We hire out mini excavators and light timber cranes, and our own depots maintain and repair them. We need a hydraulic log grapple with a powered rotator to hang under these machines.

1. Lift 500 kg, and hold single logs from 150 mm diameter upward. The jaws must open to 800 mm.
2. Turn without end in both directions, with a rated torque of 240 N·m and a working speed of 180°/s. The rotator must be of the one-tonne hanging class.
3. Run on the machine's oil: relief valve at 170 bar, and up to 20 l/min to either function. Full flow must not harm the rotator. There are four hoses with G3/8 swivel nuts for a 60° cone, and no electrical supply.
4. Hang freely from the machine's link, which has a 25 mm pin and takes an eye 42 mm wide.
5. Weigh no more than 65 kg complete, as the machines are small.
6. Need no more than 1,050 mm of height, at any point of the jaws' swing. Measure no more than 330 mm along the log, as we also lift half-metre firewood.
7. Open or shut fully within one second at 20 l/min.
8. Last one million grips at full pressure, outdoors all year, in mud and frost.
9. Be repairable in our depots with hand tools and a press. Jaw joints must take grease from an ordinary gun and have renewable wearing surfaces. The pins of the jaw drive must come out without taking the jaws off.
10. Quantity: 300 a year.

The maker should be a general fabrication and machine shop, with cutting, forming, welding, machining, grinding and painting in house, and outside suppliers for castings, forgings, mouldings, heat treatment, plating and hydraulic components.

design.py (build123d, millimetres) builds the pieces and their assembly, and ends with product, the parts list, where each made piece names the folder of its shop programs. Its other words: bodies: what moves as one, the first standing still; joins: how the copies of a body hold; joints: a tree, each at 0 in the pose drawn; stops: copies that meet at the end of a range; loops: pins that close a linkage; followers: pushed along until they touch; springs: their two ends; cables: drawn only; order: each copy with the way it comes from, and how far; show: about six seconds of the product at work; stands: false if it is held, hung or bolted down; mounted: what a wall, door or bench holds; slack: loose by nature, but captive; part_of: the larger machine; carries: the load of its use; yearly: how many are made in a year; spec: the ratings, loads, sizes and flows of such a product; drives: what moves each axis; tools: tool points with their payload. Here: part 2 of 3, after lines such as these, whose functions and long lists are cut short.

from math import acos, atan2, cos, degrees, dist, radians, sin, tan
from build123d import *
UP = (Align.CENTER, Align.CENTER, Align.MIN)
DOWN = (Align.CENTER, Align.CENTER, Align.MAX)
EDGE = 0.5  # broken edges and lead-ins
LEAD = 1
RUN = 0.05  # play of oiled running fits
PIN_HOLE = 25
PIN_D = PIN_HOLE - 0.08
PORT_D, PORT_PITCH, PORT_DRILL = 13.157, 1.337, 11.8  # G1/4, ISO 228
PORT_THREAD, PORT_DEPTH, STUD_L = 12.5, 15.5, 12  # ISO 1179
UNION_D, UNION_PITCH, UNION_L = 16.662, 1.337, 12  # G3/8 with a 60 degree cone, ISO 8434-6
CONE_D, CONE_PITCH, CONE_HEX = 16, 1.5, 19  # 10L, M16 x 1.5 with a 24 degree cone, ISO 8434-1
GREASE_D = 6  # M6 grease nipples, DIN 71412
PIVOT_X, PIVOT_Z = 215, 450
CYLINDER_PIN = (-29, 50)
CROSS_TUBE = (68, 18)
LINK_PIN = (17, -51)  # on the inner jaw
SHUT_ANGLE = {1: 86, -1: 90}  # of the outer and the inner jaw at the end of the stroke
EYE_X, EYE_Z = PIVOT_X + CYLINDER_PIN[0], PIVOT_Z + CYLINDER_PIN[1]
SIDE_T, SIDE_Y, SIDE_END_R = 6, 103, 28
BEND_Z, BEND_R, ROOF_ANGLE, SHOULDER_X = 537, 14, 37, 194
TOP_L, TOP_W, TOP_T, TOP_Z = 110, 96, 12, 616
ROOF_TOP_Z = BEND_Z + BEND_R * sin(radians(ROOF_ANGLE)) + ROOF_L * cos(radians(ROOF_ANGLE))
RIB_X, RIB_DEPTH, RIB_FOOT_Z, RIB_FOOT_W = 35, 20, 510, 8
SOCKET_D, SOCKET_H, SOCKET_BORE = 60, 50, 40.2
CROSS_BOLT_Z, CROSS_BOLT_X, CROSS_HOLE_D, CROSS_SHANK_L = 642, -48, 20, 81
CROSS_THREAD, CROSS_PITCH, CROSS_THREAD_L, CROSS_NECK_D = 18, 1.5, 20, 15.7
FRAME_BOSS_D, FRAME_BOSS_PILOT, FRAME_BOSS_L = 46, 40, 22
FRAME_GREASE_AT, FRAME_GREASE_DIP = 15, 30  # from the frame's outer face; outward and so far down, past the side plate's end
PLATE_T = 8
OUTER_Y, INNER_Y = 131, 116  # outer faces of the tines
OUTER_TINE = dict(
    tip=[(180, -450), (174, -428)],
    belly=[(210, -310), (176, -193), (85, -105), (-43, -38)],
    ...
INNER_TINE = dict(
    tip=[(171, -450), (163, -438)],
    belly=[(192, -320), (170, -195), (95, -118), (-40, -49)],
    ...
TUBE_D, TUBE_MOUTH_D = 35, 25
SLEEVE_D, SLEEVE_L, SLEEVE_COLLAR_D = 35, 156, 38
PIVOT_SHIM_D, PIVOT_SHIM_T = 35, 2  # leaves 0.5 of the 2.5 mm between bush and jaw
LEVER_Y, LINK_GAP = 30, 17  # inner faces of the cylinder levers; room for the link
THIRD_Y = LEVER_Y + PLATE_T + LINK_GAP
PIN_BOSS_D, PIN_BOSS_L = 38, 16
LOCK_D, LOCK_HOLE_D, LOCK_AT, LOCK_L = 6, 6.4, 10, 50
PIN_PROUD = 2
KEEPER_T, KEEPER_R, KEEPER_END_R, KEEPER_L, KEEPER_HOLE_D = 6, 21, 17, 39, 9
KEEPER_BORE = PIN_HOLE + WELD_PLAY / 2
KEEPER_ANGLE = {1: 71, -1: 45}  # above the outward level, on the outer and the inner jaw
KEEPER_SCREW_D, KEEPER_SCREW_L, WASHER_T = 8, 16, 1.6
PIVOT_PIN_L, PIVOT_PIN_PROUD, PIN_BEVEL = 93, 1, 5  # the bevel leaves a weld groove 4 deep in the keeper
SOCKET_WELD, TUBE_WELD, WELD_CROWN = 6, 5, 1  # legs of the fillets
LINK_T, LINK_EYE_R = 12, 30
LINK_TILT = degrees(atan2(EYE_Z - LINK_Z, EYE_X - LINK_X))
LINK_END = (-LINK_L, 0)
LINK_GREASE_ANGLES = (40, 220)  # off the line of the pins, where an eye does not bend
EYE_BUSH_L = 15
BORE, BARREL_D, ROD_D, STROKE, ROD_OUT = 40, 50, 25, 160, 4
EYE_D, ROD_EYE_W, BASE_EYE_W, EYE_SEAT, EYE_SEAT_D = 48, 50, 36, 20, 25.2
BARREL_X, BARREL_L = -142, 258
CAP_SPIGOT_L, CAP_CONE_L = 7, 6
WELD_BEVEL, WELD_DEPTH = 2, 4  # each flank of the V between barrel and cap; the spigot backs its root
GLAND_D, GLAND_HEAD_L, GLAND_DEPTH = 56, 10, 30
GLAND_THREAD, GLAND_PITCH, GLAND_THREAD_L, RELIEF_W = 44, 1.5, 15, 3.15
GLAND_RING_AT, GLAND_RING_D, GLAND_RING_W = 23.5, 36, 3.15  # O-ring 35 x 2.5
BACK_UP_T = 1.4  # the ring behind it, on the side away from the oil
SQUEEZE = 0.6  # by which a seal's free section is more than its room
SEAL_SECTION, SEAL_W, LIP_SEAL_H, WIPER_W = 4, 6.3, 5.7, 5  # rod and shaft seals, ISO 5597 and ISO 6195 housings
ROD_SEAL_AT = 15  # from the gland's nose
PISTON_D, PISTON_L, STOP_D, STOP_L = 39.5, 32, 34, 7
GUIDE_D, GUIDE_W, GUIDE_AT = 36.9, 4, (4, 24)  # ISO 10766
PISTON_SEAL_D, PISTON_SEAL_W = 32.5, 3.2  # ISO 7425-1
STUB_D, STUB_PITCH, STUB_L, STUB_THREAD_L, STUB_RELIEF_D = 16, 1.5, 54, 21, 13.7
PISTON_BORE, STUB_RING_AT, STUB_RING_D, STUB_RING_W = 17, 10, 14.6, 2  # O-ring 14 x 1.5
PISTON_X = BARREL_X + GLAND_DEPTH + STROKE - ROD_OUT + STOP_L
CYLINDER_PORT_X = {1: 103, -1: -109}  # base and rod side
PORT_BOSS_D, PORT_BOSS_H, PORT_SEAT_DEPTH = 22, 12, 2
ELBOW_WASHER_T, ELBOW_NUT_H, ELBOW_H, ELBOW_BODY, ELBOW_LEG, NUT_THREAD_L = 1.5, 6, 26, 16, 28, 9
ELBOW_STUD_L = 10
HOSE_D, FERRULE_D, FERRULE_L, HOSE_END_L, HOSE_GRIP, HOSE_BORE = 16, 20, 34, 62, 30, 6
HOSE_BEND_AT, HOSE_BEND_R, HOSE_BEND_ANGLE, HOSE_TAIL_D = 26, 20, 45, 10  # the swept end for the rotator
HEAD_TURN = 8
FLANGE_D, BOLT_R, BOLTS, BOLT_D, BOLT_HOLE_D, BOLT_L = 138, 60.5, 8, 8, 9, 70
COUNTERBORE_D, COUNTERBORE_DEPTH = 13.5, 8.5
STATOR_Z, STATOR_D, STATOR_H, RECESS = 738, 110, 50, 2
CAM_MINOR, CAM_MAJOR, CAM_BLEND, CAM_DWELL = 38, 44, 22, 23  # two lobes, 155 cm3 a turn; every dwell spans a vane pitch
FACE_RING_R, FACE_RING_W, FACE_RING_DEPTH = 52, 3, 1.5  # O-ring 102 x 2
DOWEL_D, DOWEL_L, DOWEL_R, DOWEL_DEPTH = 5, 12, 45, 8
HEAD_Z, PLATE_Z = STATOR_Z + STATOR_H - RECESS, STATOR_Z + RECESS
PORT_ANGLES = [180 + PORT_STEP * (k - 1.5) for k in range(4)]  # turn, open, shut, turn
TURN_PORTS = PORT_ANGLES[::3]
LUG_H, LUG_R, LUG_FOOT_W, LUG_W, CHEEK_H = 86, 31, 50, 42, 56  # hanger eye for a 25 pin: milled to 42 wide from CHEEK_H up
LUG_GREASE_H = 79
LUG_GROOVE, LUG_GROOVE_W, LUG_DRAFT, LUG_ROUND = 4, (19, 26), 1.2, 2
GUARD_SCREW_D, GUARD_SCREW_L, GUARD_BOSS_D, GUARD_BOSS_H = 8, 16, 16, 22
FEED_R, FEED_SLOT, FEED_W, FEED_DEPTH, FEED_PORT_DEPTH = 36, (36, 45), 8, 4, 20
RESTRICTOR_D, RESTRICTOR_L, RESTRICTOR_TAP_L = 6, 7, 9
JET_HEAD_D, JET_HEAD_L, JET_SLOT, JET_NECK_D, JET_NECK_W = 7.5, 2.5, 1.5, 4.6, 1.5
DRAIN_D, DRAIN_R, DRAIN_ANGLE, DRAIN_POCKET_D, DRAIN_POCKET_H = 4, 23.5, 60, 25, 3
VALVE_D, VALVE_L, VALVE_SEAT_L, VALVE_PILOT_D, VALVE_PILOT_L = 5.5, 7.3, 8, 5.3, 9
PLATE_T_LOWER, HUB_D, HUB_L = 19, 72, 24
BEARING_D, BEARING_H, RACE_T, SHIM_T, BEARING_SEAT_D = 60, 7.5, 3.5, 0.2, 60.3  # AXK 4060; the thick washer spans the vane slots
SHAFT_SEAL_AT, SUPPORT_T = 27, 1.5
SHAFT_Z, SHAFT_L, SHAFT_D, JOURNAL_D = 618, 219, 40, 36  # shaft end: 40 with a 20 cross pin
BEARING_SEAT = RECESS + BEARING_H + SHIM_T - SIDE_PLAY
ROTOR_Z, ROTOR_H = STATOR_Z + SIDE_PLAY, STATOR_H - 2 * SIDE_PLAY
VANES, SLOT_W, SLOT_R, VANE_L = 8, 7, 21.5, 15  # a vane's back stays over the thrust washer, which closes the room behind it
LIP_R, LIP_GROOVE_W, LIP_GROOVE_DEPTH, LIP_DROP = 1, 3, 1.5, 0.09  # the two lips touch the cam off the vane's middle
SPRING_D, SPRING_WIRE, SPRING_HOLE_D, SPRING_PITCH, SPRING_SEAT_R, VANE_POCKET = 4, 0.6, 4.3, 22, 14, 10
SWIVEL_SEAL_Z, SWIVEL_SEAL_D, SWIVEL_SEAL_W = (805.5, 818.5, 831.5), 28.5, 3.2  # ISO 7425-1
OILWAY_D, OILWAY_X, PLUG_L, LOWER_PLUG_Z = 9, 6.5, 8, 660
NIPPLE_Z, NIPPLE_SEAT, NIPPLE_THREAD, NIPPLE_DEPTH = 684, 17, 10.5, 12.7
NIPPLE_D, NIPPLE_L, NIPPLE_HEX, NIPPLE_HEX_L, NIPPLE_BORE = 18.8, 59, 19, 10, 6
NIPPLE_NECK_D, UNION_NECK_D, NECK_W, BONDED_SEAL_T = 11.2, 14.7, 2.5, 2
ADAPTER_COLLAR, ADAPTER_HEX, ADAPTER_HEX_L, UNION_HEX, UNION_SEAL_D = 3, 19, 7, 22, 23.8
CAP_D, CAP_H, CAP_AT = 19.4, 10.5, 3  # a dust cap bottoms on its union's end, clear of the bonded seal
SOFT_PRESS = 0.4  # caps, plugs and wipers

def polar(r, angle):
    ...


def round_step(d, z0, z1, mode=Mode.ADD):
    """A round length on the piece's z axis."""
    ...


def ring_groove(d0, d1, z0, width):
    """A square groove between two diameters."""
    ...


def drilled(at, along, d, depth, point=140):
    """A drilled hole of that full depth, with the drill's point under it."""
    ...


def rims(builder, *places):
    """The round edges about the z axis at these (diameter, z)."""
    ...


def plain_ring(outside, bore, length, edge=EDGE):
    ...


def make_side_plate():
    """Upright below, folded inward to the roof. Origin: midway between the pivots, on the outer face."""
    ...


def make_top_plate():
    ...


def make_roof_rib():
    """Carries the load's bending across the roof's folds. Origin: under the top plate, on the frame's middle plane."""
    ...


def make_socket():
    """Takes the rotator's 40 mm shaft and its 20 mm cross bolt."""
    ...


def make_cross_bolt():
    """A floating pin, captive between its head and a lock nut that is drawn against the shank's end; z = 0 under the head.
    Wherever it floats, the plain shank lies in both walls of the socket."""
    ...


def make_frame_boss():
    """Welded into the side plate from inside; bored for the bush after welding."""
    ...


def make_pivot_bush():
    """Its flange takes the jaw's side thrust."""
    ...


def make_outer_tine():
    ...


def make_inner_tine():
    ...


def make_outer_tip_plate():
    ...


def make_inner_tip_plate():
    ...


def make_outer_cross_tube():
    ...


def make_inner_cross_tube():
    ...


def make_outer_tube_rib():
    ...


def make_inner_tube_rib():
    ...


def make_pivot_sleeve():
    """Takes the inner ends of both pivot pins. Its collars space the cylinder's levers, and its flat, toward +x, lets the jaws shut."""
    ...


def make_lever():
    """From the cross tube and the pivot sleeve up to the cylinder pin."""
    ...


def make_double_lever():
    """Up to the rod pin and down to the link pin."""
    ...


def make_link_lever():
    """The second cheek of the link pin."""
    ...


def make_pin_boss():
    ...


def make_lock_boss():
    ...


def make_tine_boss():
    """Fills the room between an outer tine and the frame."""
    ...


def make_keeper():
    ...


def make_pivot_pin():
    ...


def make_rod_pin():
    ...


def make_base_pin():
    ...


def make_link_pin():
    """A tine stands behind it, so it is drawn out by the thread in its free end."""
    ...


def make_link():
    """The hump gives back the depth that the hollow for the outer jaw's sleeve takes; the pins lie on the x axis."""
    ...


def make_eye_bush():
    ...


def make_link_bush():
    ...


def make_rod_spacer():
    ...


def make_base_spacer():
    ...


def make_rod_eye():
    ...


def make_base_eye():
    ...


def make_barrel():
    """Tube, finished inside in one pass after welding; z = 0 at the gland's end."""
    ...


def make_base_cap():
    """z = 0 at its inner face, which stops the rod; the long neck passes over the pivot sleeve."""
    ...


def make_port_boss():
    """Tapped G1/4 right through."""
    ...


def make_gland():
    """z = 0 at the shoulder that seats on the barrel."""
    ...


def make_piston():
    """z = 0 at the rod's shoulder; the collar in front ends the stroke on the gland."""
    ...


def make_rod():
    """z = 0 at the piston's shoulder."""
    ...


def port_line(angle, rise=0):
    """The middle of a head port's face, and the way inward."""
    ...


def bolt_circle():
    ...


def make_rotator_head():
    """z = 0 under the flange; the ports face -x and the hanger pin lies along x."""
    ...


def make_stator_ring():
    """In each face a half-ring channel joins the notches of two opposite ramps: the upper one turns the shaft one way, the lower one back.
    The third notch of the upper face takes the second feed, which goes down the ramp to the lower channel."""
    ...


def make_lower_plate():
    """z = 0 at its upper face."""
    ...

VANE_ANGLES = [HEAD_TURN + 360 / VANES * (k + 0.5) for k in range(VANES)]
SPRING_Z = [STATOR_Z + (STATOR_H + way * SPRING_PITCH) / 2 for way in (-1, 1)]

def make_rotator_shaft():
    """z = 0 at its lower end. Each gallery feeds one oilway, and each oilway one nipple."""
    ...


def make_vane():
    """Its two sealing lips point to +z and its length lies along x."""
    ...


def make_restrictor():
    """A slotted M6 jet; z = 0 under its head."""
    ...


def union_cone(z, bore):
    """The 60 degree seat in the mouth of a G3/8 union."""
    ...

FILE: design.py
def make_shaft_nipple():
    """G1/4 stud to G3/8 union, long enough to reach out from under the lower plate; z = 0 on its seal."""
    with BuildPart() as nipple:
        with BuildSketch(Plane.XY.offset(NIPPLE_L - NIPPLE_HEX_L)):
            RegularPolygon(NIPPLE_HEX / 2, 6, major_radius=False)
        extrude(amount=NIPPLE_HEX_L)
        round_step(NIPPLE_D, 0, NIPPLE_L - NIPPLE_HEX_L)
        round_step(PORT_D, -STUD_L, 0)
        round_step(UNION_D, NIPPLE_L, NIPPLE_L + UNION_L)
        chamfer(rims(nipple, (PORT_D, -STUD_L), (UNION_D, NIPPLE_L + UNION_L)), LEAD)
        ring_groove(NIPPLE_NECK_D, NIPPLE_D, -NECK_W, NECK_W)
        ring_groove(UNION_NECK_D, NIPPLE_D, NIPPLE_L, NECK_W)
        Hole(NIPPLE_BORE / 2)
        union_cone(NIPPLE_L + UNION_L, NIPPLE_BORE)
    return nipple.part


# ======================================================================== Bought parts
HEXAGON = {6: (10, 4, 5.2), 8: (13, 5.3, 6.8), 16: (24, 10, 14.8), 18: (27, 11.5, 18), 20: (30, 12.5, 18)}  # across flats, head, nut


def hexagon(flats, z0, z1):
    """A chamfered hexagon on the z axis, with its corners on x."""
    with BuildPart() as nut:
        with BuildSketch(Plane.XY.offset(z0)):
            RegularPolygon(flats / 2, 6, major_radius=False)
        extrude(amount=z1 - z0)
        with BuildSketch(Plane.XZ):
            Polygon((0, z0), (flats * 0.49, z0), (flats * 0.6, z0 + flats * 0.08), (flats * 0.6, z1 - flats * 0.08), (flats * 0.49, z1), (0, z1), align=None)
        revolve(axis=Axis.Z, mode=Mode.INTERSECT)
    return nut.part


def make_hex_bolt(d, length):
    with BuildPart() as bolt:
        add(hexagon(HEXAGON[d][0], 0, HEXAGON[d][1]))
        round_step(d, -length, 0)
        chamfer(rims(bolt, (d, -length)), 0.6)
    return bolt.part


def make_nut(d, collar=0):
    flats, _, height = HEXAGON[d]
    with BuildPart() as nut:
        add(hexagon(flats, 0, height))
        if collar:
            round_step(0.92 * flats, height, height + collar)
        Hole(d / 2)
    return nut.part


def make_cap_screw(d, length):
    with BuildPart() as screw:
        round_step(1.625 * d, 0, d)
        round_step(d, -length, 0)
        chamfer(rims(screw, (1.625 * d, d), (d, -length)), 0.6)
        with BuildSketch(Plane.XY.offset(d)):
            RegularPolygon(0.375 * d, 6, major_radius=False)
        extrude(amount=-0.55 * d, mode=Mode.SUBTRACT)
    return screw.part


def make_plug(d, length):
    with BuildPart() as plug:
        Cylinder(d / 2, length, align=UP)
        chamfer(plug.edges().filter_by(GeomType.CIRCLE), EDGE)
    return plug.part


def make_o_ring(bore, cord):
    with BuildPart() as ring:
        Torus((bore + cord) / 2, cord / 2)
    return ring.part


def make_split_ring(outside, bore, length):
    with BuildPart() as ring:
        add(plain_ring(outside, bore, length, 0))
        Box(outside, LEAD, 3 * length, align=(Align.MIN, Align.CENTER, Align.CENTER), mode=Mode.SUBTRACT)
    return ring.part


def make_lip_seal(bore):
    """A U-ring with its lips as moulded, flared toward +z; it is folded to go into its groove."""
    heel, tip, height, web = SEAL_SECTION / 2, (SEAL_SECTION + SQUEEZE) / 2, LIP_SEAL_H, 2
    half = [(heel, 0), (tip, height), (tip - 1, height), (heel - 1.4, web)]
    with BuildPart() as seal:
        with BuildSketch(Plane.XZ):
            with Locations((bore / 2 + heel, 0)):
                Polygon(*half, *[(-r, z) for r, z in half[::-1]], align=None)
        revolve(axis=Axis.Z)
    return seal.part


def make_wiper(bore):
    return plain_ring(bore + 2 * SEAL_SECTION + SOFT_PRESS, bore - SQUEEZE, WIPER_W)


def make_sliding_seal(outside, bore, groove_w):
    """z = 0 in its middle."""
    with BuildPart() as seal:
        Cylinder((outside + SQUEEZE) / 2, groove_w - SQUEEZE)
        Hole((bore - SQUEEZE) / 2)
        chamfer(seal.edges().filter_by(GeomType.CIRCLE), 0.8)
    return seal.part


def make_grease_nipple():
    with BuildPart() as nipple:
        add(hexagon(7, 0, 3))
        round_step(GREASE_D, -5, 0)
        round_step(4.6, 3, 7)
        with Locations((0, 0, 8)):
            Sphere(3.25, arc_size1=-50, arc_size2=55)
        Hole(0.75)
    return nipple.part


def make_head_adapter():
    """G1/4 stud with a captive seal, to a G3/8 union."""
    top = ADAPTER_COLLAR + ADAPTER_HEX_L
    with BuildPart() as adapter:
        round_step(PORT_D, -STUD_L, 0)
        round_step(NIPPLE_D, 0, ADAPTER_COLLAR)
        add(hexagon(ADAPTER_HEX, ADAPTER_COLLAR, top))
        round_step(UNION_D, top, top + UNION_L)
        Hole(HOSE_BORE / 2)
        union_cone(top + UNION_L, HOSE_BORE)
    return adapter.part


def make_dust_cap():
    """Pushed over a G3/8 union; z = 0 at its brim."""
    with BuildPart() as cap:
        round_step(CAP_D, 0, CAP_H)
        fillet(rims(cap, (CAP_D, CAP_H)), 2)
        round_step(CAP_D + 4, 0, 1.5)
        with Locations((CAP_D / 2 + 2, 0)):
            Cylinder(4.5, 1.5, align=UP)
        round_step(UNION_D - SOFT_PRESS, 0, UNION_L - CAP_AT, Mode.SUBTRACT)
    return cap.part


def make_port_elbow():
    """Lock nut and washer hold its O-ring on the port's face, at z = 0; the 10L leg points to +x."""
    with BuildPart() as elbow:
        round_step(PORT_D, -ELBOW_STUD_L, ELBOW_H)
        round_step(NIPPLE_D, 0, ELBOW_WASHER_T)
        add(hexagon(CONE_HEX, ELBOW_WASHER_T, ELBOW_WASHER_T + ELBOW_NUT_H))
        with Locations((0, 0, ELBOW_H)):
            Box(ELBOW_BODY, ELBOW_BODY + 1, ELBOW_BODY + 1)
            fillet(elbow.edges().group_by(Axis.Z)[-1].sort_by(Axis.X)[0], 4)
            Cylinder(CONE_D / 2 - CONE_PITCH, ELBOW_LEG, rotation=(0, 90, 0), align=UP)
        with Locations((ELBOW_LEG, 0, ELBOW_H)):
            Cylinder(CONE_D / 2, NUT_THREAD_L + 2, rotation=(0, 90, 0), align=DOWN)
        drilled((0, 0, ELBOW_H), (1, 0, 0), HOSE_BORE + 1, ELBOW_LEG)
        round_step(HOSE_BORE, -ELBOW_STUD_L, ELBOW_H, Mode.SUBTRACT)
    return elbow.part


def make_blanking_nut():
    with BuildPart() as nut:
        add(hexagon(CONE_HEX, 0, 15.5))
        round_step(10, 15.5, 18)
        round_step(CONE_D, 0, NUT_THREAD_L, Mode.SUBTRACT)
    return nut.part


def ferrule(end):
    """Crimped on the hose, which leaves toward +z."""
    with BuildPart() as sleeve:
        round_step(FERRULE_D, end - FERRULE_L, end)
        chamfer(sleeve.edges().filter_by(GeomType.CIRCLE), LEAD)
        round_step(HOSE_D, end - HOSE_GRIP, end, Mode.SUBTRACT)
    return sleeve.part


HOSE_BEND_TAIL = Pos(HOSE_BEND_R, 0, HOSE_BEND_AT) * Rot(0, HOSE_BEND_ANGLE, 0) * Pos(-HOSE_BEND_R, 0, 0)


def make_hose_bend():
    """G3/8 swivel nut, a tail swept toward +x, and ferrule; z = 0 at the nut's mouth."""
    with BuildPart() as end:
        add(hexagon(UNION_HEX, 0, 15))
        round_step(UNION_HEX - 2, 15, 18)
        round_step(HOSE_TAIL_D, 18, HOSE_BEND_AT)
        round_step(UNION_D, 0, NUT_THREAD_L, Mode.SUBTRACT)
        Hole(HOSE_BORE / 2)
        revolve(end.faces().sort_by(Axis.Z)[-1], Axis((HOSE_BEND_R, 0, HOSE_BEND_AT), (0, 1, 0)), HOSE_BEND_ANGLE)
        with Locations(HOSE_BEND_TAIL):
            add(ferrule(FERRULE_L))
            Cylinder(HOSE_BORE / 2, FERRULE_L, align=UP, mode=Mode.SUBTRACT)
    return end.part


def make_hose_end():
    """10L swivel nut, tail and ferrule; z = 0 at the nut's mouth."""
    with BuildPart() as end:
        add(hexagon(CONE_HEX, 0, 15))
        round_step(CONE_HEX - 1, 15, 18)
        round_step(12, 18, HOSE_END_L - FERRULE_L)
        add(hexagon(CONE_HEX - 2, 20, 26))
        add(ferrule(HOSE_END_L))
        round_step(CONE_D, 0, NUT_THREAD_L, Mode.SUBTRACT)
        Hole(HOSE_BORE / 2)
    return end.part


def make_dust_plug():
    with BuildPart() as plug:
        round_step(CONE_HEX - 1, -3, 0)
        round_step(CONE_D + SOFT_PRESS, 0, 7)
        round_step(CONE_D + SOFT_PRESS - 3, -3, 5.5, Mode.SUBTRACT)
    return plug.part


# ======================================================================== Weld seams that show
def ring_fillet(d, leg):
    """Round a tube that stands on z = 0."""
    with BuildPart() as seam:
        with BuildSketch(Plane.XZ):
            with BuildLine():
                Polyline((d / 2, leg), (d / 2, 0), (d / 2 + leg, 0))
                SagittaArc((d / 2, leg), (d / 2 + leg, 0), WELD_CROWN / 2)
            make_face()
        revolve(axis=Axis.Z)
    return seam.part


def make_pin_seam():
    """Fills the groove between a pivot pin's bevel and its keeper; z = 0 on the keeper's face."""
    r, root, toe = PIN_D / 2, PIVOT_PIN_PROUD - PIN_BEVEL, PIN_D / 2 + 2 * WELD_CROWN
    with BuildPart() as seam:
        with BuildSketch(Plane.XZ):
            with BuildLine():
                Polyline((r - PIN_BEVEL, PIVOT_PIN_PROUD), (r, root), (KEEPER_BORE / 2, root), (KEEPER_BORE / 2, 0), (toe, 0))
                SagittaArc((r - PIN_BEVEL, PIVOT_PIN_PROUD), (toe, 0), WELD_CROWN)
            make_face()
        revolve(axis=Axis.Z)
    return seam.part


def make_cap_seam():
    """Fills the V between barrel and base cap; z = 0 at its root."""
    toes = [(BARREL_D / 2, way * WELD_BEVEL) for way in (1, -1)]
    with BuildPart() as seam:
        with BuildSketch(Plane.XZ):
            with BuildLine():
                Polyline(toes[0], (BARREL_D / 2 - WELD_DEPTH, 0), toes[1])
                SagittaArc(*toes, WELD_CROWN / 2)
            make_face()
        revolve(axis=Axis.Z)
    return seam.part


def make_roof_seam():
    """Fills the vee between a side plate's upper edge and the top plate; the origin is its root, and it runs along x."""
    corner = polar(SIDE_T, ROOF_ANGLE)
    toe = (0, TOP_Z - ROOF_TOP_Z - WELD_CROWN)
    with BuildPart() as seam:
        with BuildSketch(Plane.YZ):
            with BuildLine():
                Polyline(toe, (0, 0), corner)
                SagittaArc(toe, corner, WELD_CROWN)
            make_face()
        extrude(amount=TOP_L / 2, both=True)
    return seam.part


# ======================================================================== Places
def place(origin, z_dir=(0, 0, 1), x_dir=None):
    return Location(Plane(origin, x_dir=x_dir, z_dir=z_dir))


def jaw_point(side, point, y=0):
    return side * (PIVOT_X + point[0]), y, PIVOT_Z + point[1]


def on_jaw(side, y0, y1):
    """A plate between y0 and y1, drawn (outward, up) about the jaw's pivot."""
    return place(jaw_point(side, (0, 0), max(y0, y1) if side > 0 else min(y0, y1)), (0, -side, 0), (side, 0, 0))


def along_y(side, point, y, way, x_dir=(0, 0, 1)):
    """A round piece at a point of a jaw, running from y that way."""
    return place(jaw_point(side, point, y), (0, way, 0), x_dir)


def along_x(x, way=1):
    """On the cylinder's axis."""
    return place((x, 0, EYE_Z), (way, 0, 0), (0, 0, 1))


def tip_plate_place(side, shape):
    (u0, v0), (u1, v1) = shape["flat"], shape["back"][-1]
    return place(jaw_point(side, (u0, v0)), (side * (v0 - v1), 0, u1 - u0), (0, -side, 0))


def tube_rib_place(side):
    """Square to the line from the pivot to the cross tube."""
    u, v = CROSS_TUBE
    return place(jaw_point(side, CROSS_TUBE), (-u, 0, -side * v), (0, 1, 0)) * Pos(0, 0, -PLATE_T / 2)


def keeper_place(side, way):
    u, v = polar(1, KEEPER_ANGLE[side])
    return along_y(side, (0, 0), way * (OUTER_Y if side > 0 else INNER_Y), way, (side * u, 0, v))


def resting_end(side, pitch, yaw, y, touch, r):
    """A free hose end that lies over a jaw's cross tube, touching it so far from its mouth."""
    back = Vector(-side * cos(radians(pitch)), -tan(radians(yaw)), sin(radians(pitch))).normalized()
    normal = Vector(side * sin(radians(pitch)), 0, cos(radians(pitch)))
    return place(Vector(jaw_point(side, CROSS_TUBE, y)) + normal * (TUBE_D / 2 + r) - back * touch, back, normal.cross(back))


def at(location, *point):
    return [round(v, 3) for v in (location * Pos(*point)).position]


def way_of(location, *direction):
    return [round(v, 5) for v in (location * Pos(*direction)).position - location.position]


JAWS = (1, -1)  # outer, inner
PIVOTS = [(side, way) for side in JAWS for way in (-1, 1)]
TURNED = Rot(0, 0, HEAD_TURN)
HEAD = Pos(0, 0, HEAD_Z) * TURNED
TUBE_RIBS = [tube_rib_place(side) for side in JAWS]
KEEPERS = [keeper_place(*p) for p in PIVOTS]
FRAME_BOSSES = [along_y(side, (0, 0), way * SIDE_Y, -way, (side * cos(radians(FRAME_GREASE_DIP)), 0, -sin(radians(FRAME_GREASE_DIP)))) for side, way in PIVOTS]
SLEEVES = [along_y(side, (0, 0), -SLEEVE_L / 2, 1, (-side * sin(radians(SHUT_ANGLE[side])), 0, cos(radians(SHUT_ANGLE[side])))) for side in JAWS]
LOCKS = [along_y(1, CYLINDER_PIN, LEVER_Y + PLATE_T, 1), along_y(-1, CYLINDER_PIN, LEVER_Y + PLATE_T, 1), along_y(-1, LINK_PIN, -THIRD_Y - PLATE_T, -1, (1, 0, 0))]
LOCKED_PINS = [p * Pos(0, 0, PIN_BOSS_L + PIN_PROUD) * Rot(180, 0, 0) for p in LOCKS]
LINK_Y = -LEVER_Y - PLATE_T - LINK_GAP / 2
LINK = place((EYE_X, LINK_Y + LINK_T / 2, EYE_Z), (0, -1, 0), (1, 0, 0)) * Rot(0, 0, LINK_TILT)
LINK_EYES = [LINK * Pos(*eye, LINK_T / 2) * Rot(0, 0, angle) for eye, angle in zip(((0, 0), LINK_END), LINK_GREASE_ANGLES)]
# Seams round a cross tube, as (y of the plate's face, way): inside both tines and outside each lever
TUBE_SEAMS = {side: [(y - PLATE_T, -1), (PLATE_T - y, 1), (LEVER_Y + PLATE_T, 1), (-LEVER_Y - PLATE_T, -1), (-THIRD_Y - PLATE_T, -1)] for side, y in zip(JAWS, (OUTER_Y, INNER_Y))}
BASE_EYE = place((EYE_X, -BASE_EYE_W / 2, EYE_Z), (0, 1, 0), (-1, 0, 0))
ROD_EYE = place((-EYE_X, ROD_EYE_W / 2, EYE_Z), (0, -1, 0), (1, 0, 0))
PORT_BOSSES = [place((CYLINDER_PORT_X[side], 0, EYE_Z + BARREL_D / 2 - PORT_SEAT_DEPTH), x_dir=(side, 0, 0)) for side in JAWS]
ELBOWS = [p * Pos(0, 0, PORT_BOSS_H) for p in PORT_BOSSES]
BLANKS = [p * place((ELBOW_LEG - NUT_THREAD_L, 0, ELBOW_H), (1, 0, 0), (0, 1, 0)) for p in ELBOWS]
HOSE_ENDS = [resting_end(1, 20, 14, 0, 5, CONE_HEX / 2), resting_end(-1, 16, 10, 2, 44, FERRULE_D / 2)]
# The hoses' other ends hang behind the cylinder; each place is its ferrule's mouth
HOSE_MOUTHS = [place((x, 56, 486), (side * 4, 0, 3), (-side * 3, 0, 4)) for side, x in zip(JAWS, (-126, 76))]
HOSE_BENDS = [p * Rot(0, 0, 180) * (HOSE_BEND_TAIL * Pos(0, 0, FERRULE_L)).inverse() for p in HOSE_MOUTHS]
ADAPTERS = [HEAD * place(port_line(a)[0], (*polar(1, a), 0), (0, 0, 1)) for a in PORT_ANGLES]
ADAPTER_UNIONS = [p * Pos(0, 0, ADAPTER_COLLAR + ADAPTER_HEX_L) for p in ADAPTERS]
NIPPLES = [place((side * (NIPPLE_SEAT + BONDED_SEAL_T), 0, NIPPLE_Z), (side, 0, 0), (0, 0, 1)) for side in JAWS]
UNIONS = ADAPTER_UNIONS + [p * Pos(0, 0, NIPPLE_L) for p in NIPPLES]
VANE_TIPS = [CAM_MINOR if k % 4 in (0, 3) else CAM_MAJOR for k in range(VANES)]
VANE_PLACES = [place((*polar(tip - LIP_DROP - VANE_L, a), STATOR_Z + STATOR_H / 2), (*polar(1, a), 0), (0, 0, 1)) for a, tip in zip(VANE_ANGLES, VANE_TIPS)]
SPRINGS = {tip: [(k, place((*polar(SPRING_SEAT_R, VANE_ANGLES[k]), z), (*polar(1, VANE_ANGLES[k]), 0))) for k in range(VANES) if VANE_TIPS[k] == tip for z in SPRING_Z] for tip in (CAM_MINOR, CAM_MAJOR)}
SPRING_L = {tip: tip - LIP_DROP - VANE_L + VANE_POCKET - SPRING_SEAT_R for tip in SPRINGS}
PLATE_BOTTOM = PLATE_Z - PLATE_T_LOWER - HUB_L

if __name__ == "__main__":
    side_plate, roof_rib, frame_boss, pivot_bush = make_side_plate(), make_roof_rib(), make_frame_boss(), make_pivot_bush()
    outer_tine, inner_tine, sleeve, jaw_lever = make_outer_tine(), make_inner_tine(), make_pivot_sleeve(), make_lever()
    pin_boss, lock_boss, tine_boss, keeper, pivot_pin = make_pin_boss(), make_lock_boss(), make_tine_boss(), make_keeper(), make_pivot_pin()
    eye_bush, link_bush, rod_spacer, base_spacer, port_boss = make_eye_bush(), make_link_bush(), make_rod_spacer(), make_base_spacer(), make_port_boss()
    vane, restrictor, shaft_nipple, grease_nipple = make_vane(), make_restrictor(), make_shaft_nipple(), make_grease_nipple()
    keeper_screw, keeper_washer = make_hex_bolt(KEEPER_SCREW_D, KEEPER_SCREW_L), plain_ring(16, 8.4, WASHER_T, 0)
    lock_bolt, lock_nut, body_bolt = make_hex_bolt(LOCK_D, LOCK_L), make_nut(LOCK_D, 1.8), make_cap_screw(BOLT_D, BOLT_L)
    guide_ring, swivel_seal = make_split_ring(BORE - RUN, GUIDE_D, GUIDE_W - 0.2), make_sliding_seal(JOURNAL_D, SWIVEL_SEAL_D, SWIVEL_SEAL_W)
    face_ring, oilway_plug, bonded_seal = make_o_ring(102, 2), make_plug(OILWAY_D + 0.09, PLUG_L), plain_ring(20.6, PORT_D, BONDED_SEAL_T, 0)
    adapter, dust_cap, elbow, blank = make_head_adapter(), make_dust_cap(), make_port_elbow(), make_blanking_nut()
    hose_bend, hose_end, dust_plug = make_hose_bend(), make_hose_end(), make_dust_plug()
    pivot_shim, union_seal = plain_ring(PIVOT_SHIM_D, PIN_HOLE, PIVOT_SHIM_T, 0), plain_ring(UNION_SEAL_D, UNION_D - SQUEEZE, BONDED_SEAL_T, 0)
    roof_seam, tube_seam, pin_seam = make_roof_seam(), ring_fillet(TUBE_D, TUBE_WELD), make_pin_seam()
    short_spring, long_spring = (plain_ring(SPRING_D, SPRING_D - 2 * SPRING_WIRE, length, 0) for length in SPRING_L.values())
    RADIAL_X, RADIAL_Y = Rot(0, 90, 0), Rot(-90, 0, 0)
    assembly = Compound(children=[
        # Frame
        *[place((0, way * SIDE_Y, PIVOT_Z), (0, -way, 0), (way, 0, 0)) * side_plate for way in (-1, 1)],  # Side plate

        Location((0, 0, TOP_Z - TOP_T)) * make_top_plate(),  # Top plate-1
        *[place((side * RIB_X - SIDE_T / 2, 0, TOP_Z - TOP_T), (1, 0, 0), (0, 1, 0)) * roof_rib for side in JAWS],  # Roof rib
        Location((0, 0, TOP_Z)) * make_socket(),  # Socket-1
        Location((0, 0, TOP_Z)) * ring_fillet(SOCKET_D, SOCKET_WELD),  # Socket seam-1
        *[place((0, way * TOP_W / 2, ROOF_TOP_Z), x_dir=(way, 0, 0)) * roof_seam for way in (-1, 1)],  # Roof seam
        *[p * frame_boss for p in FRAME_BOSSES],  # Frame boss
        *[p * pivot_bush for p in FRAME_BOSSES],  # Pivot bush
        *[p * Pos(FRAME_BOSS_D / 2, 0, FRAME_GREASE_AT) * RADIAL_X * grease_nipple for p in FRAME_BOSSES],  # Grease nipple
        place((CROSS_BOLT_X, 0, CROSS_BOLT_Z), (-1, 0, 0), (0, 0, 1)) * make_cross_bolt(),  # Cross bolt-1
        place((CROSS_BOLT_X + CROSS_SHANK_L, 0, CROSS_BOLT_Z), (1, 0, 0), (0, 0, 1)) * make_nut(CROSS_THREAD),  # Cross nut-1
        # Jaws
        *[on_jaw(1, way * OUTER_Y, way * (OUTER_Y - PLATE_T)) * outer_tine for way in (-1, 1)],  # Outer tine
        *[on_jaw(-1, way * INNER_Y, way * (INNER_Y - PLATE_T)) * inner_tine for way in (-1, 1)],  # Inner tine
        tip_plate_place(1, OUTER_TINE) * make_outer_tip_plate(),  # Outer tip plate-1
        tip_plate_place(-1, INNER_TINE) * make_inner_tip_plate(),  # Inner tip plate-1
        along_y(1, CROSS_TUBE, -OUTER_Y, 1) * make_outer_cross_tube(),  # Outer cross tube-1
        along_y(-1, CROSS_TUBE, -INNER_Y, 1) * make_inner_cross_tube(),  # Inner cross tube-1
        *[along_y(side, CROSS_TUBE, y, way) * tube_seam for side in JAWS for y, way in TUBE_SEAMS[side]],  # Tube seam
        TUBE_RIBS[0] * make_outer_tube_rib(),  # Outer tube rib-1
        TUBE_RIBS[1] * make_inner_tube_rib(),  # Inner tube rib-1
        *[p * sleeve for p in SLEEVES],  # Pivot sleeve
        *[on_jaw(side, y, y + PLATE_T) * jaw_lever for side, y in ((1, LEVER_Y), (1, -LEVER_Y - PLATE_T), (1, -THIRD_Y - PLATE_T), (-1, LEVER_Y))],  # Lever
        on_jaw(-1, -LEVER_Y, -LEVER_Y - PLATE_T) * make_double_lever(),  # Double lever-1
        on_jaw(-1, -THIRD_Y, -THIRD_Y - PLATE_T) * make_link_lever(),  # Link lever-1
        *[along_y(side, CYLINDER_PIN, -y - PLATE_T, -1) * pin_boss for side, y in ((1, THIRD_Y), (-1, LEVER_Y))],  # Pin boss
        *[p * lock_boss for p in LOCKS],  # Lock boss
        *[along_y(1, (0, 0), way * (OUTER_Y - PLATE_T), -way) * tine_boss for way in (-1, 1)],  # Tine boss
        *[p * keeper for p in KEEPERS],  # Keeper
        *[p * Pos(0, 0, KEEPER_T + PIVOT_PIN_PROUD) * Rot(180, 0, 0) * pivot_pin for p in KEEPERS],  # Pivot pin
        *[p * Pos(0, 0, KEEPER_T) * pin_seam for p in KEEPERS],  # Pin seam
        *[along_y(side, (0, 0), way * (INNER_Y - PLATE_T), -way) * pivot_shim for side, way in PIVOTS],  # Pivot shim
        *[p * Pos(KEEPER_L, 0, KEEPER_T) * keeper_washer for p in KEEPERS],  # Keeper washer
        *[p * Pos(KEEPER_L, 0, KEEPER_T + WASHER_T) * keeper_screw for p in KEEPERS],  # Keeper screw
        LOCKED_PINS[0] * make_base_pin(),  # Base pin-1
        LOCKED_PINS[1] * make_rod_pin(),  # Rod pin-1
        LOCKED_PINS[2] * make_link_pin(),  # Link pin-1
        *[p * Pos(PIN_BOSS_D / 2, 0, LOCK_AT) * RADIAL_X * Rot(0, 0, 30) * lock_bolt for p in LOCKS],  # Lock bolt
        *[p * Pos(-PIN_BOSS_D / 2, 0, LOCK_AT) * Rot(0, -90, 30) * lock_nut for p in LOCKS],  # Lock nut
        *[along_y(1, CYLINDER_PIN, way * LEVER_Y, -way) * base_spacer for way in (-1, 1)],  # Base spacer
        *[along_y(-1, CYLINDER_PIN, way * LEVER_Y, -way) * rod_spacer for way in (-1, 1)],  # Rod spacer
        # Link
        LINK * make_link(),  # Link-1
        *[p * Pos(0, 0, -EYE_BUSH_L / 2) * link_bush for p in LINK_EYES],  # Link bush
        *[p * Pos(LINK_EYE_R, 0, 0) * RADIAL_X * grease_nipple for p in LINK_EYES],  # Grease nipple
        # Cylinder
        along_x(BARREL_X) * make_barrel(),  # Barrel-1
        along_x(BARREL_X + BARREL_L - CAP_SPIGOT_L) * make_base_cap(),  # Base cap-1
        along_x(BARREL_X + BARREL_L) * make_cap_seam(),  # Cap seam-1
        BASE_EYE * make_base_eye(),  # Base eye-1
        ROD_EYE * make_rod_eye(),  # Rod eye-1
        *[along_y(side, CYLINDER_PIN, way * w / 2, -way) * eye_bush for side, w in zip(JAWS, (BASE_EYE_W, ROD_EYE_W)) for way in (-1, 1)],  # Eye bush
        *[Pos(side * EYE_X, 0, EYE_Z + EYE_D / 2) * grease_nipple for side in JAWS],  # Grease nipple
        *[p * port_boss for p in PORT_BOSSES],  # Port boss
        along_x(BARREL_X) * make_gland(),  # Gland-1
        along_x(BARREL_X + GLAND_RING_AT + GLAND_RING_W / 2) * make_o_ring(35, 2.5),  # Gland O-ring-1
        along_x(BARREL_X + GLAND_RING_AT - BACK_UP_T) * make_split_ring(BORE, GLAND_RING_D, BACK_UP_T),  # Gland back-up ring-1
        along_x(BARREL_X - GLAND_HEAD_L + ROD_SEAL_AT) * make_lip_seal(ROD_D),  # Rod seal-1
        along_x(BARREL_X - GLAND_HEAD_L) * make_wiper(ROD_D),  # Rod wiper-1
        along_x(PISTON_X) * make_rod(),  # Rod-1
        along_x(PISTON_X) * make_piston(),  # Piston-1
        along_x(PISTON_X + STUB_RING_AT + STUB_RING_W / 2) * make_o_ring(14, 1.5),  # Piston O-ring-1
        along_x(PISTON_X + PISTON_L / 2) * make_sliding_seal(BORE, PISTON_SEAL_D, PISTON_SEAL_W),  # Piston seal-1
        *[along_x(PISTON_X + z + 0.1) * guide_ring for z in GUIDE_AT],  # Guide ring
        along_x(PISTON_X + PISTON_L) * make_nut(STUB_D, 4.8),  # Piston nut-1
        *[p * elbow for p in ELBOWS],  # Port elbow
        *[p * blank for p in BLANKS],  # Blanking nut
        *[p * hose_bend for p in HOSE_BENDS],  # Hose bend
        *[p * hose_end for p in HOSE_ENDS],  # Hose end
        HOSE_ENDS[0] * dust_plug,  # Dust plug-1
        HOSE_ENDS[1] * dust_plug,  # White dust plug-1
        # Rotator
        HEAD * make_rotator_head(),  # Rotator head-1
        Pos(0, 0, STATOR_Z) * TURNED * make_stator_ring(),  # Stator ring-1
        Pos(0, 0, PLATE_Z) * TURNED * make_lower_plate(),  # Lower plate-1
        Location((0, 0, SHAFT_Z)) * make_rotator_shaft(),  # Rotator shaft-1
        *[p * vane for p in VANE_PLACES],  # Vane
        *[p * short_spring for _, p in SPRINGS[CAM_MINOR]],  # Vane spring in
        *[p * long_spring for _, p in SPRINGS[CAM_MAJOR]],  # Vane spring out
        *[HEAD * Pos(*polar(FEED_R, a), RECESS + FEED_DEPTH) * restrictor for a in TURN_PORTS],  # Restrictor
        HEAD * Pos(-DOWEL_R, 0, RECESS - DOWEL_L / 2) * make_plug(DOWEL_D, DOWEL_L),  # Dowel-1
        HEAD * Pos(*polar(DRAIN_R, DRAIN_ANGLE), RECESS + VALVE_SEAT_L - VALVE_L) * plain_ring(VALVE_D + RUN, DRAIN_D / 2, VALVE_L),  # Drain valve-1
        *[Pos(0, 0, z) * face_ring for z in (STATOR_Z + STATOR_H + FACE_RING_DEPTH / 2, STATOR_Z - FACE_RING_DEPTH / 2)],  # Face O-ring
        *[Pos(0, 0, z) * swivel_seal for z in SWIVEL_SEAL_Z],  # Swivel seal
        *[Pos(side * OILWAY_X, 0, z) * oilway_plug for z in (SHAFT_Z + SHAFT_L - PLUG_L, LOWER_PLUG_Z) for side in JAWS],  # Oilway plug
        Location((0, 0, ROTOR_Z - RACE_T)) * plain_ring(BEARING_D, SHAFT_D, RACE_T, 0),  # Thrust washer-1
        Location((0, 0, ROTOR_Z - BEARING_H)) * plain_ring(BEARING_D, SHAFT_D + 0.1, BEARING_H - RACE_T, 0),  # Thrust bearing-1
        Location((0, 0, PLATE_Z - BEARING_SEAT)) * plain_ring(BEARING_D, SHAFT_D + 2, SHIM_T, 0),  # Shim-1
        Location((0, 0, PLATE_Z - SHAFT_SEAL_AT - SEAL_W)) * make_lip_seal(SHAFT_D),  # Shaft seal-1
        Location((0, 0, PLATE_Z - SHAFT_SEAL_AT - SEAL_W - SUPPORT_T)) * make_split_ring(SHAFT_D + 2 * SEAL_SECTION, SHAFT_D, SUPPORT_T),  # Support ring-1
        Location((0, 0, PLATE_BOTTOM)) * make_wiper(SHAFT_D),  # Shaft wiper-1
        *[TURNED * Pos(*p, PLATE_Z - PLATE_T_LOWER + COUNTERBORE_DEPTH) * Rot(180, 0, 0) * body_bolt for p in bolt_circle()],  # Body bolt
        HEAD * Pos(0, BOLT_R, GUARD_BOSS_H) * make_cap_screw(GUARD_SCREW_D, GUARD_SCREW_L),  # Guard screw-1
        *[HEAD * place((way * LUG_W / 2, 0, LUG_H), (-way, 0, 0)) * eye_bush for way in (-1, 1)],  # Eye bush
        HEAD * place((0, LUG_GROOVE - LUG_R - EDGE, LUG_GREASE_H), (0, -1, 0)) * grease_nipple,  # Grease nipple-9
        *[p * adapter for p in ADAPTERS],  # Head adapter
        *[p * Pos(0, 0, -BONDED_SEAL_T) * bonded_seal for p in NIPPLES],  # Bonded seal
        *[p * shaft_nipple for p in NIPPLES],  # Shaft nipple
        *[p * union_seal for p in UNIONS],  # Union seal
        *[p * Pos(0, 0, CAP_AT) * dust_cap for p in UNIONS[1:]],  # Dust cap
    ])


# ======================================================================== Product
S355, CRMO, HARD, IRON, BRONZE = "structural steel S355", "alloy steel 42CrMo4", "wear steel 450 HB", "ductile iron", "phosphor bronze"
OIL_BAR, PAYLOAD_KG = 170, 500
YELLOW, BLACK, ZINC = "#f0a41c paint", "#17181a paint", "zinc steel"


def made(material, finish, *names):
    return {name: {"folder": name.lower().replace(" ", "_"), "material": material, "finish": finish} for name in names}


def thread(male, d, pitch, start, end):
    return {"male": male, "d": d, "pitch": pitch, "from": list(start), "to": list(end)}


def on_axis(male, d, pitch, z0, z1):
    return thread(male, d, pitch, (0, 0, z0), (0, 0, z1))


def seal(name, material, finish="black rubber"):
    return {"bought": name, "material": material, "finish": finish}


def fitting(name, finish, *threads):
    return {"bought": name, "material": "free-cutting steel 11SMnPb30", "finish": finish, "threads": list(threads)}


def seam(finish):
    return {"bought": "MAG filler wire G3Si1, ISO 14341, as laid in the joint", "material": S355, "finish": finish}


def copies(name, *numbers):
    return [f"{name}-{n}" for n in numbers]


def put(names, way=None, travel=None, **more):
    step = {"put": [names] if isinstance(names, str) else names}
    return {**step, "from": list(way), "travel": travel, **more} if way else {**step, **more}


def group(name, *steps):
    return {"group": name, "steps": list(steps)}


pieces = {
    **made(S355, YELLOW, "Side plate", "Top plate", "Roof rib", "Socket", "Frame boss"),
    **made(S355, BLACK, "Outer tine", "Inner tine", "Outer tip plate", "Inner tip plate", "Outer cross tube", "Inner cross tube", "Pivot sleeve"),
    **made(S355, BLACK, "Lever", "Double lever", "Link lever", "Pin boss", "Lock boss", "Tine boss", "Link"),
    **made(S355, BLACK, "Barrel", "Base cap", "Base eye", "Rod eye", "Port boss", "Rod spacer", "Base spacer"),
    **made(S355, ZINC, "Keeper"),
    **made(CRMO, ZINC, "Pivot pin", "Rod pin", "Base pin", "Link pin"),
    **made(BRONZE, "bronze", "Pivot bush", "Eye bush", "Link bush"),
    **made("steel C45", "chrome", "Rod"),
    **made(IRON, BLACK, "Rotator head", "Lower plate", "Gland"),
    **made(IRON, "cast iron", "Piston"),
    **made(HARD, BLACK, "Stator ring"),  # for want of a cam grinder, the track is finished in steel that is sold hard and needs no quench
    **made(CRMO, "blackened steel", "Rotator shaft", "Cross bolt"),
    **made("tool steel O1", "steel", "Vane"),
    **made("brass C360", "brass", "Restrictor"),
    **made("free-cutting steel 11SMnPb30", ZINC, "Shaft nipple"),
    **made(S355, BLACK, "Outer tube rib", "Inner tube rib"),
    "Socket seam": seam(YELLOW), "Roof seam": seam(YELLOW), "Tube seam": seam(BLACK), "Cap seam": seam(BLACK), "Pin seam": seam(ZINC),
    "Cross nut": {"bought": "all-metal prevailing torque nut DIN 980 V M18x1.5, class 10", "material": "bolt steel 23MnB4", "finish": "blackened steel",
                  "threads": [on_axis(False, CROSS_THREAD, CROSS_PITCH, 0, HEXAGON[CROSS_THREAD][2])]},
    "Pivot shim": {"bought": "shim ring DIN 988 25x35x2; 0.5 to 4 as the welded widths ask", "material": "spring steel", "finish": ZINC},
    "Keeper screw": {"bought": f"ISO4017 M8x{KEEPER_SCREW_L}", "finish": ZINC},  # set in threadlocker, as are gland and restrictors
    "Keeper washer": {"bought": "ISO7089 M8", "finish": ZINC},
    "Lock bolt": {"bought": f"ISO4017 M6x{LOCK_L}", "finish": ZINC},
    "Lock nut": {"bought": "ISO7040 M6", "finish": ZINC},
    "Piston nut": {"bought": "ISO10511 M16x1.5"},
    "Body bolt": {"bought": f"ISO4762 M8x{BOLT_L}", "finish": BLACK},  # class 12.9, tightened to 40 N m
    "Guard screw": {"bought": f"ISO4762 M8x{GUARD_SCREW_L}", "finish": BLACK},
    "Dowel": {"bought": f"ISO2338 {DOWEL_D}x{DOWEL_L}"},
    "Face O-ring": seal("ORING 102x2", "rubber NBR"),
    "Gland O-ring": seal("ORING 35x2.5", "rubber NBR"),
    "Gland back-up ring": {**seal("split back-up ring 36x40x1.4", "PTFE", "white plastic"), "flexible": True},
    "Piston O-ring": seal("ORING 14x1.5", "rubber NBR"),  # 90 Shore A: the oil presses it from either side, with no back-up ring
    "Rod seal": seal("rod seal U-ring 25x33x5.7, polyurethane, 400 bar", "TPU", "blue plastic"),
    "Rod wiper": seal("wiper 25x33x5, NBR, press-in", "rubber NBR"),
    "Piston seal": seal("piston seal for a 40x32.5x3.2 groove, sliding ring on NBR, 400 bar", "rubber NBR"),
    "Guide ring": {**seal("split guide ring 40x36.9x3.8", "acetal (POM)", "white plastic"), "flexible": True},
    "Swivel seal": seal("rotary seal for a 36x28.5x3.2 groove, PTFE sleeve on NBR, 300 bar", "rubber NBR"),
    "Shaft seal": seal("shaft seal U-ring 40x48x5.7, polyurethane, 400 bar", "TPU", "blue plastic"),
    "Support ring": {**seal("split back-up ring 40x48x1.5", "PTFE", "white plastic"), "flexible": True},
    "Shaft wiper": seal("wiper 40x48x5, NBR, press-in", "rubber NBR"),
    "Bonded seal": seal("bonded seal G1/4, self-centring", "rubber NBR", ZINC),
    "Union seal": seal("bonded seal G3/8, self-centring", "rubber NBR", ZINC),
    "Thrust washer": {"bought": "needle thrust bearing AXK 4060 with washers WS 81108 and AS 4060", "material": "bearing steel 100Cr6", "finish": "steel", "grams": 43},
    "Thrust bearing": {"bought": "needle thrust bearing AXK 4060 with washers WS 81108 and AS 4060", "material": "bearing steel 100Cr6", "finish": "steel", "grams": 28},
    "Shim": {"bought": "shim ring 42x60x0.2, from a set of 0.05 to 0.4 in steps of 0.01", "material": "spring steel", "finish": "steel"},
    "Drain valve": {"bought": "press-in check valve 5.5 x 7.3, opens at 0.4 bar, 280 bar", "material": "stainless steel 303", "finish": "steel"},
    # Two springs push each vane with 31 N when it is in and 12 N when it is out; filling the room behind it takes under 10 N, in oil at 0 C and at working speed.
    # One spring, drawn at its two fitted lengths
    **{name: {"bought": "compression spring 0.6 x 4 x 29 free, 24 coils", "material": "spring steel", "finish": "steel"} for name in ("Vane spring in", "Vane spring out")},
    "Oilway plug": {"bought": "pull-type expander plug 9, serrated, 350 bar", "material": "case-hardening steel 16MnCr5", "finish": ZINC},
    "Grease nipple": fitting("grease nipple DIN 71412 A M6", ZINC, on_axis(True, GREASE_D, 1, 0, -5)),
    "Head adapter": fitting("adapter G1/4 with captive seal to G3/8 cone, 19 across flats", ZINC, on_axis(True, PORT_D, PORT_PITCH, 0, -STUD_L)),
    "Port elbow": fitting("adjustable elbow G1/4 to 10L, with lock nut and O-ring, 315 bar", BLACK, on_axis(True, PORT_D, PORT_PITCH, 0, -ELBOW_STUD_L),
                          thread(True, CONE_D, CONE_PITCH, (ELBOW_LEG - NUT_THREAD_L - 2, 0, ELBOW_H), (ELBOW_LEG, 0, ELBOW_H))),
    "Blanking nut": fitting("union nut 10L with blanking cone", BLACK, on_axis(False, CONE_D, CONE_PITCH, 0, NUT_THREAD_L)),
    "Hose bend": fitting("crimped hose end DN8, swept 45 degrees, swivel nut G3/8", ZINC),
    "Hose end": fitting("crimped hose end DN8, swivel nut 10L", ZINC),
    "Dust cap": {**seal("push-on dust cap G3/8", "LDPE", "#ecc93a plastic"), "flexible": True},
    **{name: {**seal("push-in dust plug M16", "LDPE", f"{colour} plastic"), "flexible": True} for name, colour in (("Dust plug", "#c8323c"), ("White dust plug", "white"))},
}
pieces["Cross bolt"]["threads"] = [on_axis(True, CROSS_THREAD, CROSS_PITCH, -CROSS_SHANK_L - NECK_W, -CROSS_SHANK_L - CROSS_THREAD_L)]
pieces["Gland"]["threads"] = [on_axis(True, GLAND_THREAD, GLAND_PITCH, RELIEF_W, GLAND_THREAD_L)]
pieces["Barrel"]["threads"] = [on_axis(False, GLAND_THREAD, GLAND_PITCH, 0, GLAND_THREAD_L)]
pieces["Rod"]["threads"] = [on_axis(True, STUB_D, STUB_PITCH, STUB_L - STUB_THREAD_L, STUB_L)]
pieces["Restrictor"]["threads"] = [on_axis(True, RESTRICTOR_D, 1, JET_NECK_W, RESTRICTOR_L)]
pieces["Shaft nipple"]["threads"] = [on_axis(True, PORT_D, PORT_PITCH, -NECK_W, -STUD_L)]
pieces["Rotator shaft"]["threads"] = [thread(False, PORT_D, PORT_PITCH, *[(side * x, 0, NIPPLE_Z - SHAFT_Z) for x in (NIPPLE_SEAT, NIPPLE_SEAT - NIPPLE_THREAD)]) for side in JAWS]
pieces["Rotator head"]["threads"] = [thread(False, RESTRICTOR_D, 1, *[(*polar(FEED_R, a), RECESS + FEED_DEPTH + z) for z in (0, RESTRICTOR_TAP_L)]) for a in TURN_PORTS]

X, Y, Z, NX, NY, NZ = (1, 0, 0), (0, 1, 0), (0, 0, 1), (-1, 0, 0), (0, -1, 0), (0, 0, -1)
SPRING_NAMES = [(f"{name}-{n + 1}", k, p, SPRING_L[tip]) for name, tip in (("Vane spring in", CAM_MINOR), ("Vane spring out", CAM_MAJOR)) for n, (k, p) in enumerate(SPRINGS[tip])]

bodies = {
    "rotator housing": ["Rotator head-1"],  # with all that is not listed
    "frame": [*copies("Side plate", 1, 2), "Top plate-1", *copies("Roof rib", 1, 2), "Socket-1", *copies("Frame boss", 1, 2, 3, 4), *copies("Pivot bush", 1, 2, 3, 4), *copies("Grease nipple", 1, 2, 3, 4),
              "Socket seam-1", *copies("Roof seam", 1, 2), "Cross bolt-1", "Cross nut-1", "Rotator shaft-1", "Thrust washer-1", *copies("Swivel seal", 1, 2, 3), *copies("Oilway plug", 1, 2, 3, 4),
              *copies("Bonded seal", 1, 2), *copies("Shaft nipple", 1, 2), *copies("Union seal", 5, 6), *copies("Dust cap", 4, 5), *[name for name, *_ in SPRING_NAMES]],
    "outer jaw": [*copies("Outer tine", 1, 2), "Outer tip plate-1", "Outer cross tube-1", "Outer tube rib-1", "Pivot sleeve-1", *copies("Lever", 1, 2, 3), "Pin boss-1", "Lock boss-1", *copies("Tine boss", 1, 2), *copies("Tube seam", *range(1, 6)),
                  *[c for name in ("Keeper", "Pivot pin", "Pin seam", "Pivot shim", "Keeper washer", "Keeper screw", "Base spacer") for c in copies(name, 1, 2)], "Base pin-1", "Lock bolt-1", "Lock nut-1"],
    "inner jaw": [*copies("Inner tine", 1, 2), "Inner tip plate-1", "Inner cross tube-1", "Inner tube rib-1", "Pivot sleeve-2", "Lever-4", "Double lever-1", "Link lever-1", "Pin boss-2", *copies("Tube seam", *range(6, 11)),
                  *[c for name in ("Keeper", "Pivot pin", "Pin seam", "Pivot shim", "Keeper washer", "Keeper screw") for c in copies(name, 3, 4)], *copies("Rod spacer", 1, 2), "Rod pin-1", "Link pin-1",
                  *[c for name in ("Lock boss", "Lock bolt", "Lock nut") for c in copies(name, 2, 3)]],
    "link": ["Link-1", *copies("Link bush", 1, 2), *copies("Grease nipple", 5, 6)],
    "barrel": ["Barrel-1", "Base cap-1", "Cap seam-1", "Base eye-1", *copies("Eye bush", 1, 2), "Grease nipple-7", "Gland-1", "Gland O-ring-1", "Gland back-up ring-1", "Rod seal-1", "Rod wiper-1",
               *[c for name in ("Port boss", "Port elbow", "Blanking nut") for c in copies(name, 1, 2)]],
    "rod": ["Rod-1", "Rod eye-1", *copies("Eye bush", 3, 4), "Grease nipple-8", "Piston-1", "Piston O-ring-1", "Piston seal-1", *copies("Guide ring", 1, 2), "Piston nut-1"],
    "hose end 1": ["Hose end-1", "Dust plug-1"],
    "hose end 2": ["Hose end-2", "White dust plug-1"],
    **{f"hose bend {n}": [f"Hose bend-{n}"] for n in (1, 2)},
    **{f"vane {k + 1}": [f"Vane-{k + 1}"] for k in range(VANES)},
}

# All welds are MAG fillets, but for the V seams of the roof, the pivot pins and the barrel's cap; only the beads that show from outside are drawn
welds = [
    ("Socket-1", "Top plate-1"), ("Side plate-1", "Top plate-1"), ("Side plate-2", "Top plate-1"),
    *[(rib, plate) for rib in copies("Roof rib", 1, 2) for plate in ("Top plate-1", "Side plate-1", "Side plate-2")],
    *[(f"Frame boss-{k + 1}", f"Side plate-{k % 2 + 1}") for k in range(4)],
    *[(f"{jaw} tine-{n}", f"{jaw} {tie}-1") for jaw in ("Outer", "Inner") for n in (1, 2) for tie in ("cross tube", "tube rib", "tip plate")],
    *[(f"{jaw} tube rib-1", f"{jaw} cross tube-1") for jaw in ("Outer", "Inner")],
    *[(plate, tube) for plate in copies("Lever", 1, 2, 3) for tube in ("Outer cross tube-1", "Pivot sleeve-1")],
    *[(plate, tube) for plate in ("Lever-4", "Double lever-1", "Link lever-1") for tube in ("Inner cross tube-1", "Pivot sleeve-2")],
    ("Lock boss-1", "Lever-1"), ("Pin boss-1", "Lever-3"), ("Lock boss-2", "Lever-4"), ("Pin boss-2", "Double lever-1"), ("Lock boss-3", "Link lever-1"),
    ("Tine boss-1", "Outer tine-1"), ("Tine boss-2", "Outer tine-2"),
    *[(f"Pin seam-{n}", f"{name}-{n}") for name in ("Pivot pin", "Keeper") for n in (1, 2, 3, 4)],  # the bead in the groove joins pin and keeper
    ("Cap seam-1", "Barrel-1"), ("Cap seam-1", "Base cap-1"),
    ("Base cap-1", "Barrel-1"), ("Base eye-1", "Base cap-1"), ("Port boss-1", "Barrel-1"), ("Port boss-2", "Barrel-1"), ("Rod eye-1", "Rod-1"),
    ("Socket seam-1", "Socket-1"), ("Socket seam-1", "Top plate-1"), *[(f"Roof seam-{n}", plate) for n in (1, 2) for plate in (f"Side plate-{n}", "Top plate-1")],
    *zip(copies("Tube seam", *range(1, 11)), 5 * ["Outer cross tube-1"] + 5 * ["Inner cross tube-1"]),
    *zip(copies("Tube seam", *range(1, 11)), [*copies("Outer tine", 2, 1), *copies("Lever", 1, 2, 3), *copies("Inner tine", 2, 1), "Lever-4", "Double lever-1", "Link lever-1"]),
]
presses = [
    *[(f"Pivot bush-{n}", f"Frame boss-{n}") for n in (1, 2, 3, 4)],
    *[(f"Eye bush-{2 * k + n}", eye) for k, eye in enumerate(("Base eye-1", "Rod eye-1", "Rotator head-1")) for n in (1, 2)],
    *[(bush, "Link-1") for bush in copies("Link bush", 1, 2)],
    *[(plug, "Rotator shaft-1") for plug in copies("Oilway plug", 1, 2, 3, 4)],  # slid in and then expanded
    ("Dowel-1", "Rotator head-1"), ("Drain valve-1", "Rotator head-1"), ("Rod wiper-1", "Gland-1"), ("Shaft wiper-1", "Lower plate-1"), ("Dust plug-1", "Hose end-1"), ("White dust plug-1", "Hose end-2"),
    *zip(copies("Union seal", 1, 2, 3, 4), copies("Head adapter", 1, 2, 3, 4)),  # those on the shaft nipples lie in the threads' necks
    *zip(copies("Dust cap", 1, 2, 3, 4, 5), copies("Head adapter", 2, 3, 4) + copies("Shaft nipple", 1, 2)),
]


def laid(name, *numbers):
    """Weld metal forms in its joint."""
    return [put(copy, in_place="poured") for copy in copies(name, *numbers)]


order = [
    # The jaws are tacked in a jig, on mandrels through the pin holes of plates and bosses, which are all 0.5 under size.
    # The sleeve's collars and a gauge block space the levers; the tip plate spaces the tines and lies flush with their flats.
    # The third lever goes on after the second is welded: the torch can't reach round the tube in the link's gap.
    # A rib goes on a rest in the jig once the levers' seams are laid. The tines butt on its ends, and their seams run through its corner reliefs.
    group("outer jaw",
          put("Pivot sleeve-1"), put("Lever-2", NY, 60), put("Lever-1", Y, 60), put("Outer cross tube-1", Y, 210), put("Lock boss-1", Y, 30), *laid("Tube seam", 3, 4),
          put("Lever-3", NY, 90), put("Pin boss-1", NY, 30), *laid("Tube seam", 5), put("Outer tube rib-1", way_of(TUBE_RIBS[0], 0, 1, 0), 60),
          put("Outer tine-1", NY, 30), put("Outer tine-2", Y, 30), put("Outer tip plate-1", X, 120), put(copies("Tine boss", 1, 2), NX, 100),
          *laid("Tube seam", 1, 2)),
    # The inner tines cover the link pin's axis, so the levers are welded and its holes reamed before the tines go on.
    group("inner levers",
          put("Pivot sleeve-2"), put("Double lever-1", NY, 60), put("Lever-4", Y, 60), put("Pin boss-2", NY, 40), put("Inner cross tube-1", Y, 200), put("Lock boss-2", Y, 30), *laid("Tube seam", 8, 9),
          put("Link lever-1", NY, 80), put("Lock boss-3", NY, 30), *laid("Tube seam", 10), put("Inner tube rib-1", way_of(TUBE_RIBS[1], 0, 1, 0), 60)),
    group("inner jaw",
          put("@inner levers"), put("Inner tine-1", NY, 30), put("Inner tine-2", Y, 30), put("Inner tip plate-1", NX, 120), *laid("Tube seam", 6, 7)),

    group("frame",
          put("Top plate-1"), put("Socket-1", Z, 30), put(copies("Roof rib", 1, 2), NZ, 30), put("Side plate-1", NY, 40), put("Side plate-2", Y, 40),
          put(copies("Frame boss", 1, 3), Y, 30), put(copies("Frame boss", 2, 4), NY, 30), *laid("Socket seam", 1), *laid("Roof seam", 1, 2),
          put(copies("Pivot bush", 1, 3), NY, 30), put(copies("Pivot bush", 2, 4), Y, 30),
          *[put(f"Grease nipple-{n + 1}", way_of(p, 1, 0, 0), 20) for n, p in enumerate(FRAME_BOSSES)]),
    group("link", put("Link-1"), put(copies("Link bush", 1, 2), NY, 20), *[put(f"Grease nipple-{n + 5}", way_of(p, 1, 0, 0), 20) for n, p in enumerate(LINK_EYES)]),
    group("gland", put("Gland-1"), put("Rod seal-1", X, 40), put("Rod wiper-1", NX, 15), put("Gland back-up ring-1", X, 15), put("Gland O-ring-1", X, 15)),
    group("piston", put("Piston-1"), put("Piston seal-1", X, 30), put("Guide ring-1", NX, 60), put("Guide ring-2", X, 20)),
    group("rod",
          put("Rod-1"), put("Rod eye-1", NX, 20), put("Eye bush-3", NY, 20), put("Eye bush-4", Y, 20), put("Grease nipple-8", Z, 20),
          put("@gland", X, 280), put("Piston O-ring-1", X, 60), put("@piston", X, 110), put("Piston nut-1", X, 30)),
    group("cylinder",
          put("Barrel-1"), put("Base cap-1", X, 30), *laid("Cap seam", 1), put("Base eye-1", X, 20), put(copies("Port boss", 1, 2), Z, 20),
          put("Eye bush-1", NY, 20), put("Eye bush-2", Y, 20), put("Grease nipple-7", Z, 20), put("@rod", NX, 270),
          put(copies("Port elbow", 1, 2), Z, 30), put("Blanking nut-1", X, 15), put("Blanking nut-2", NX, 15)),
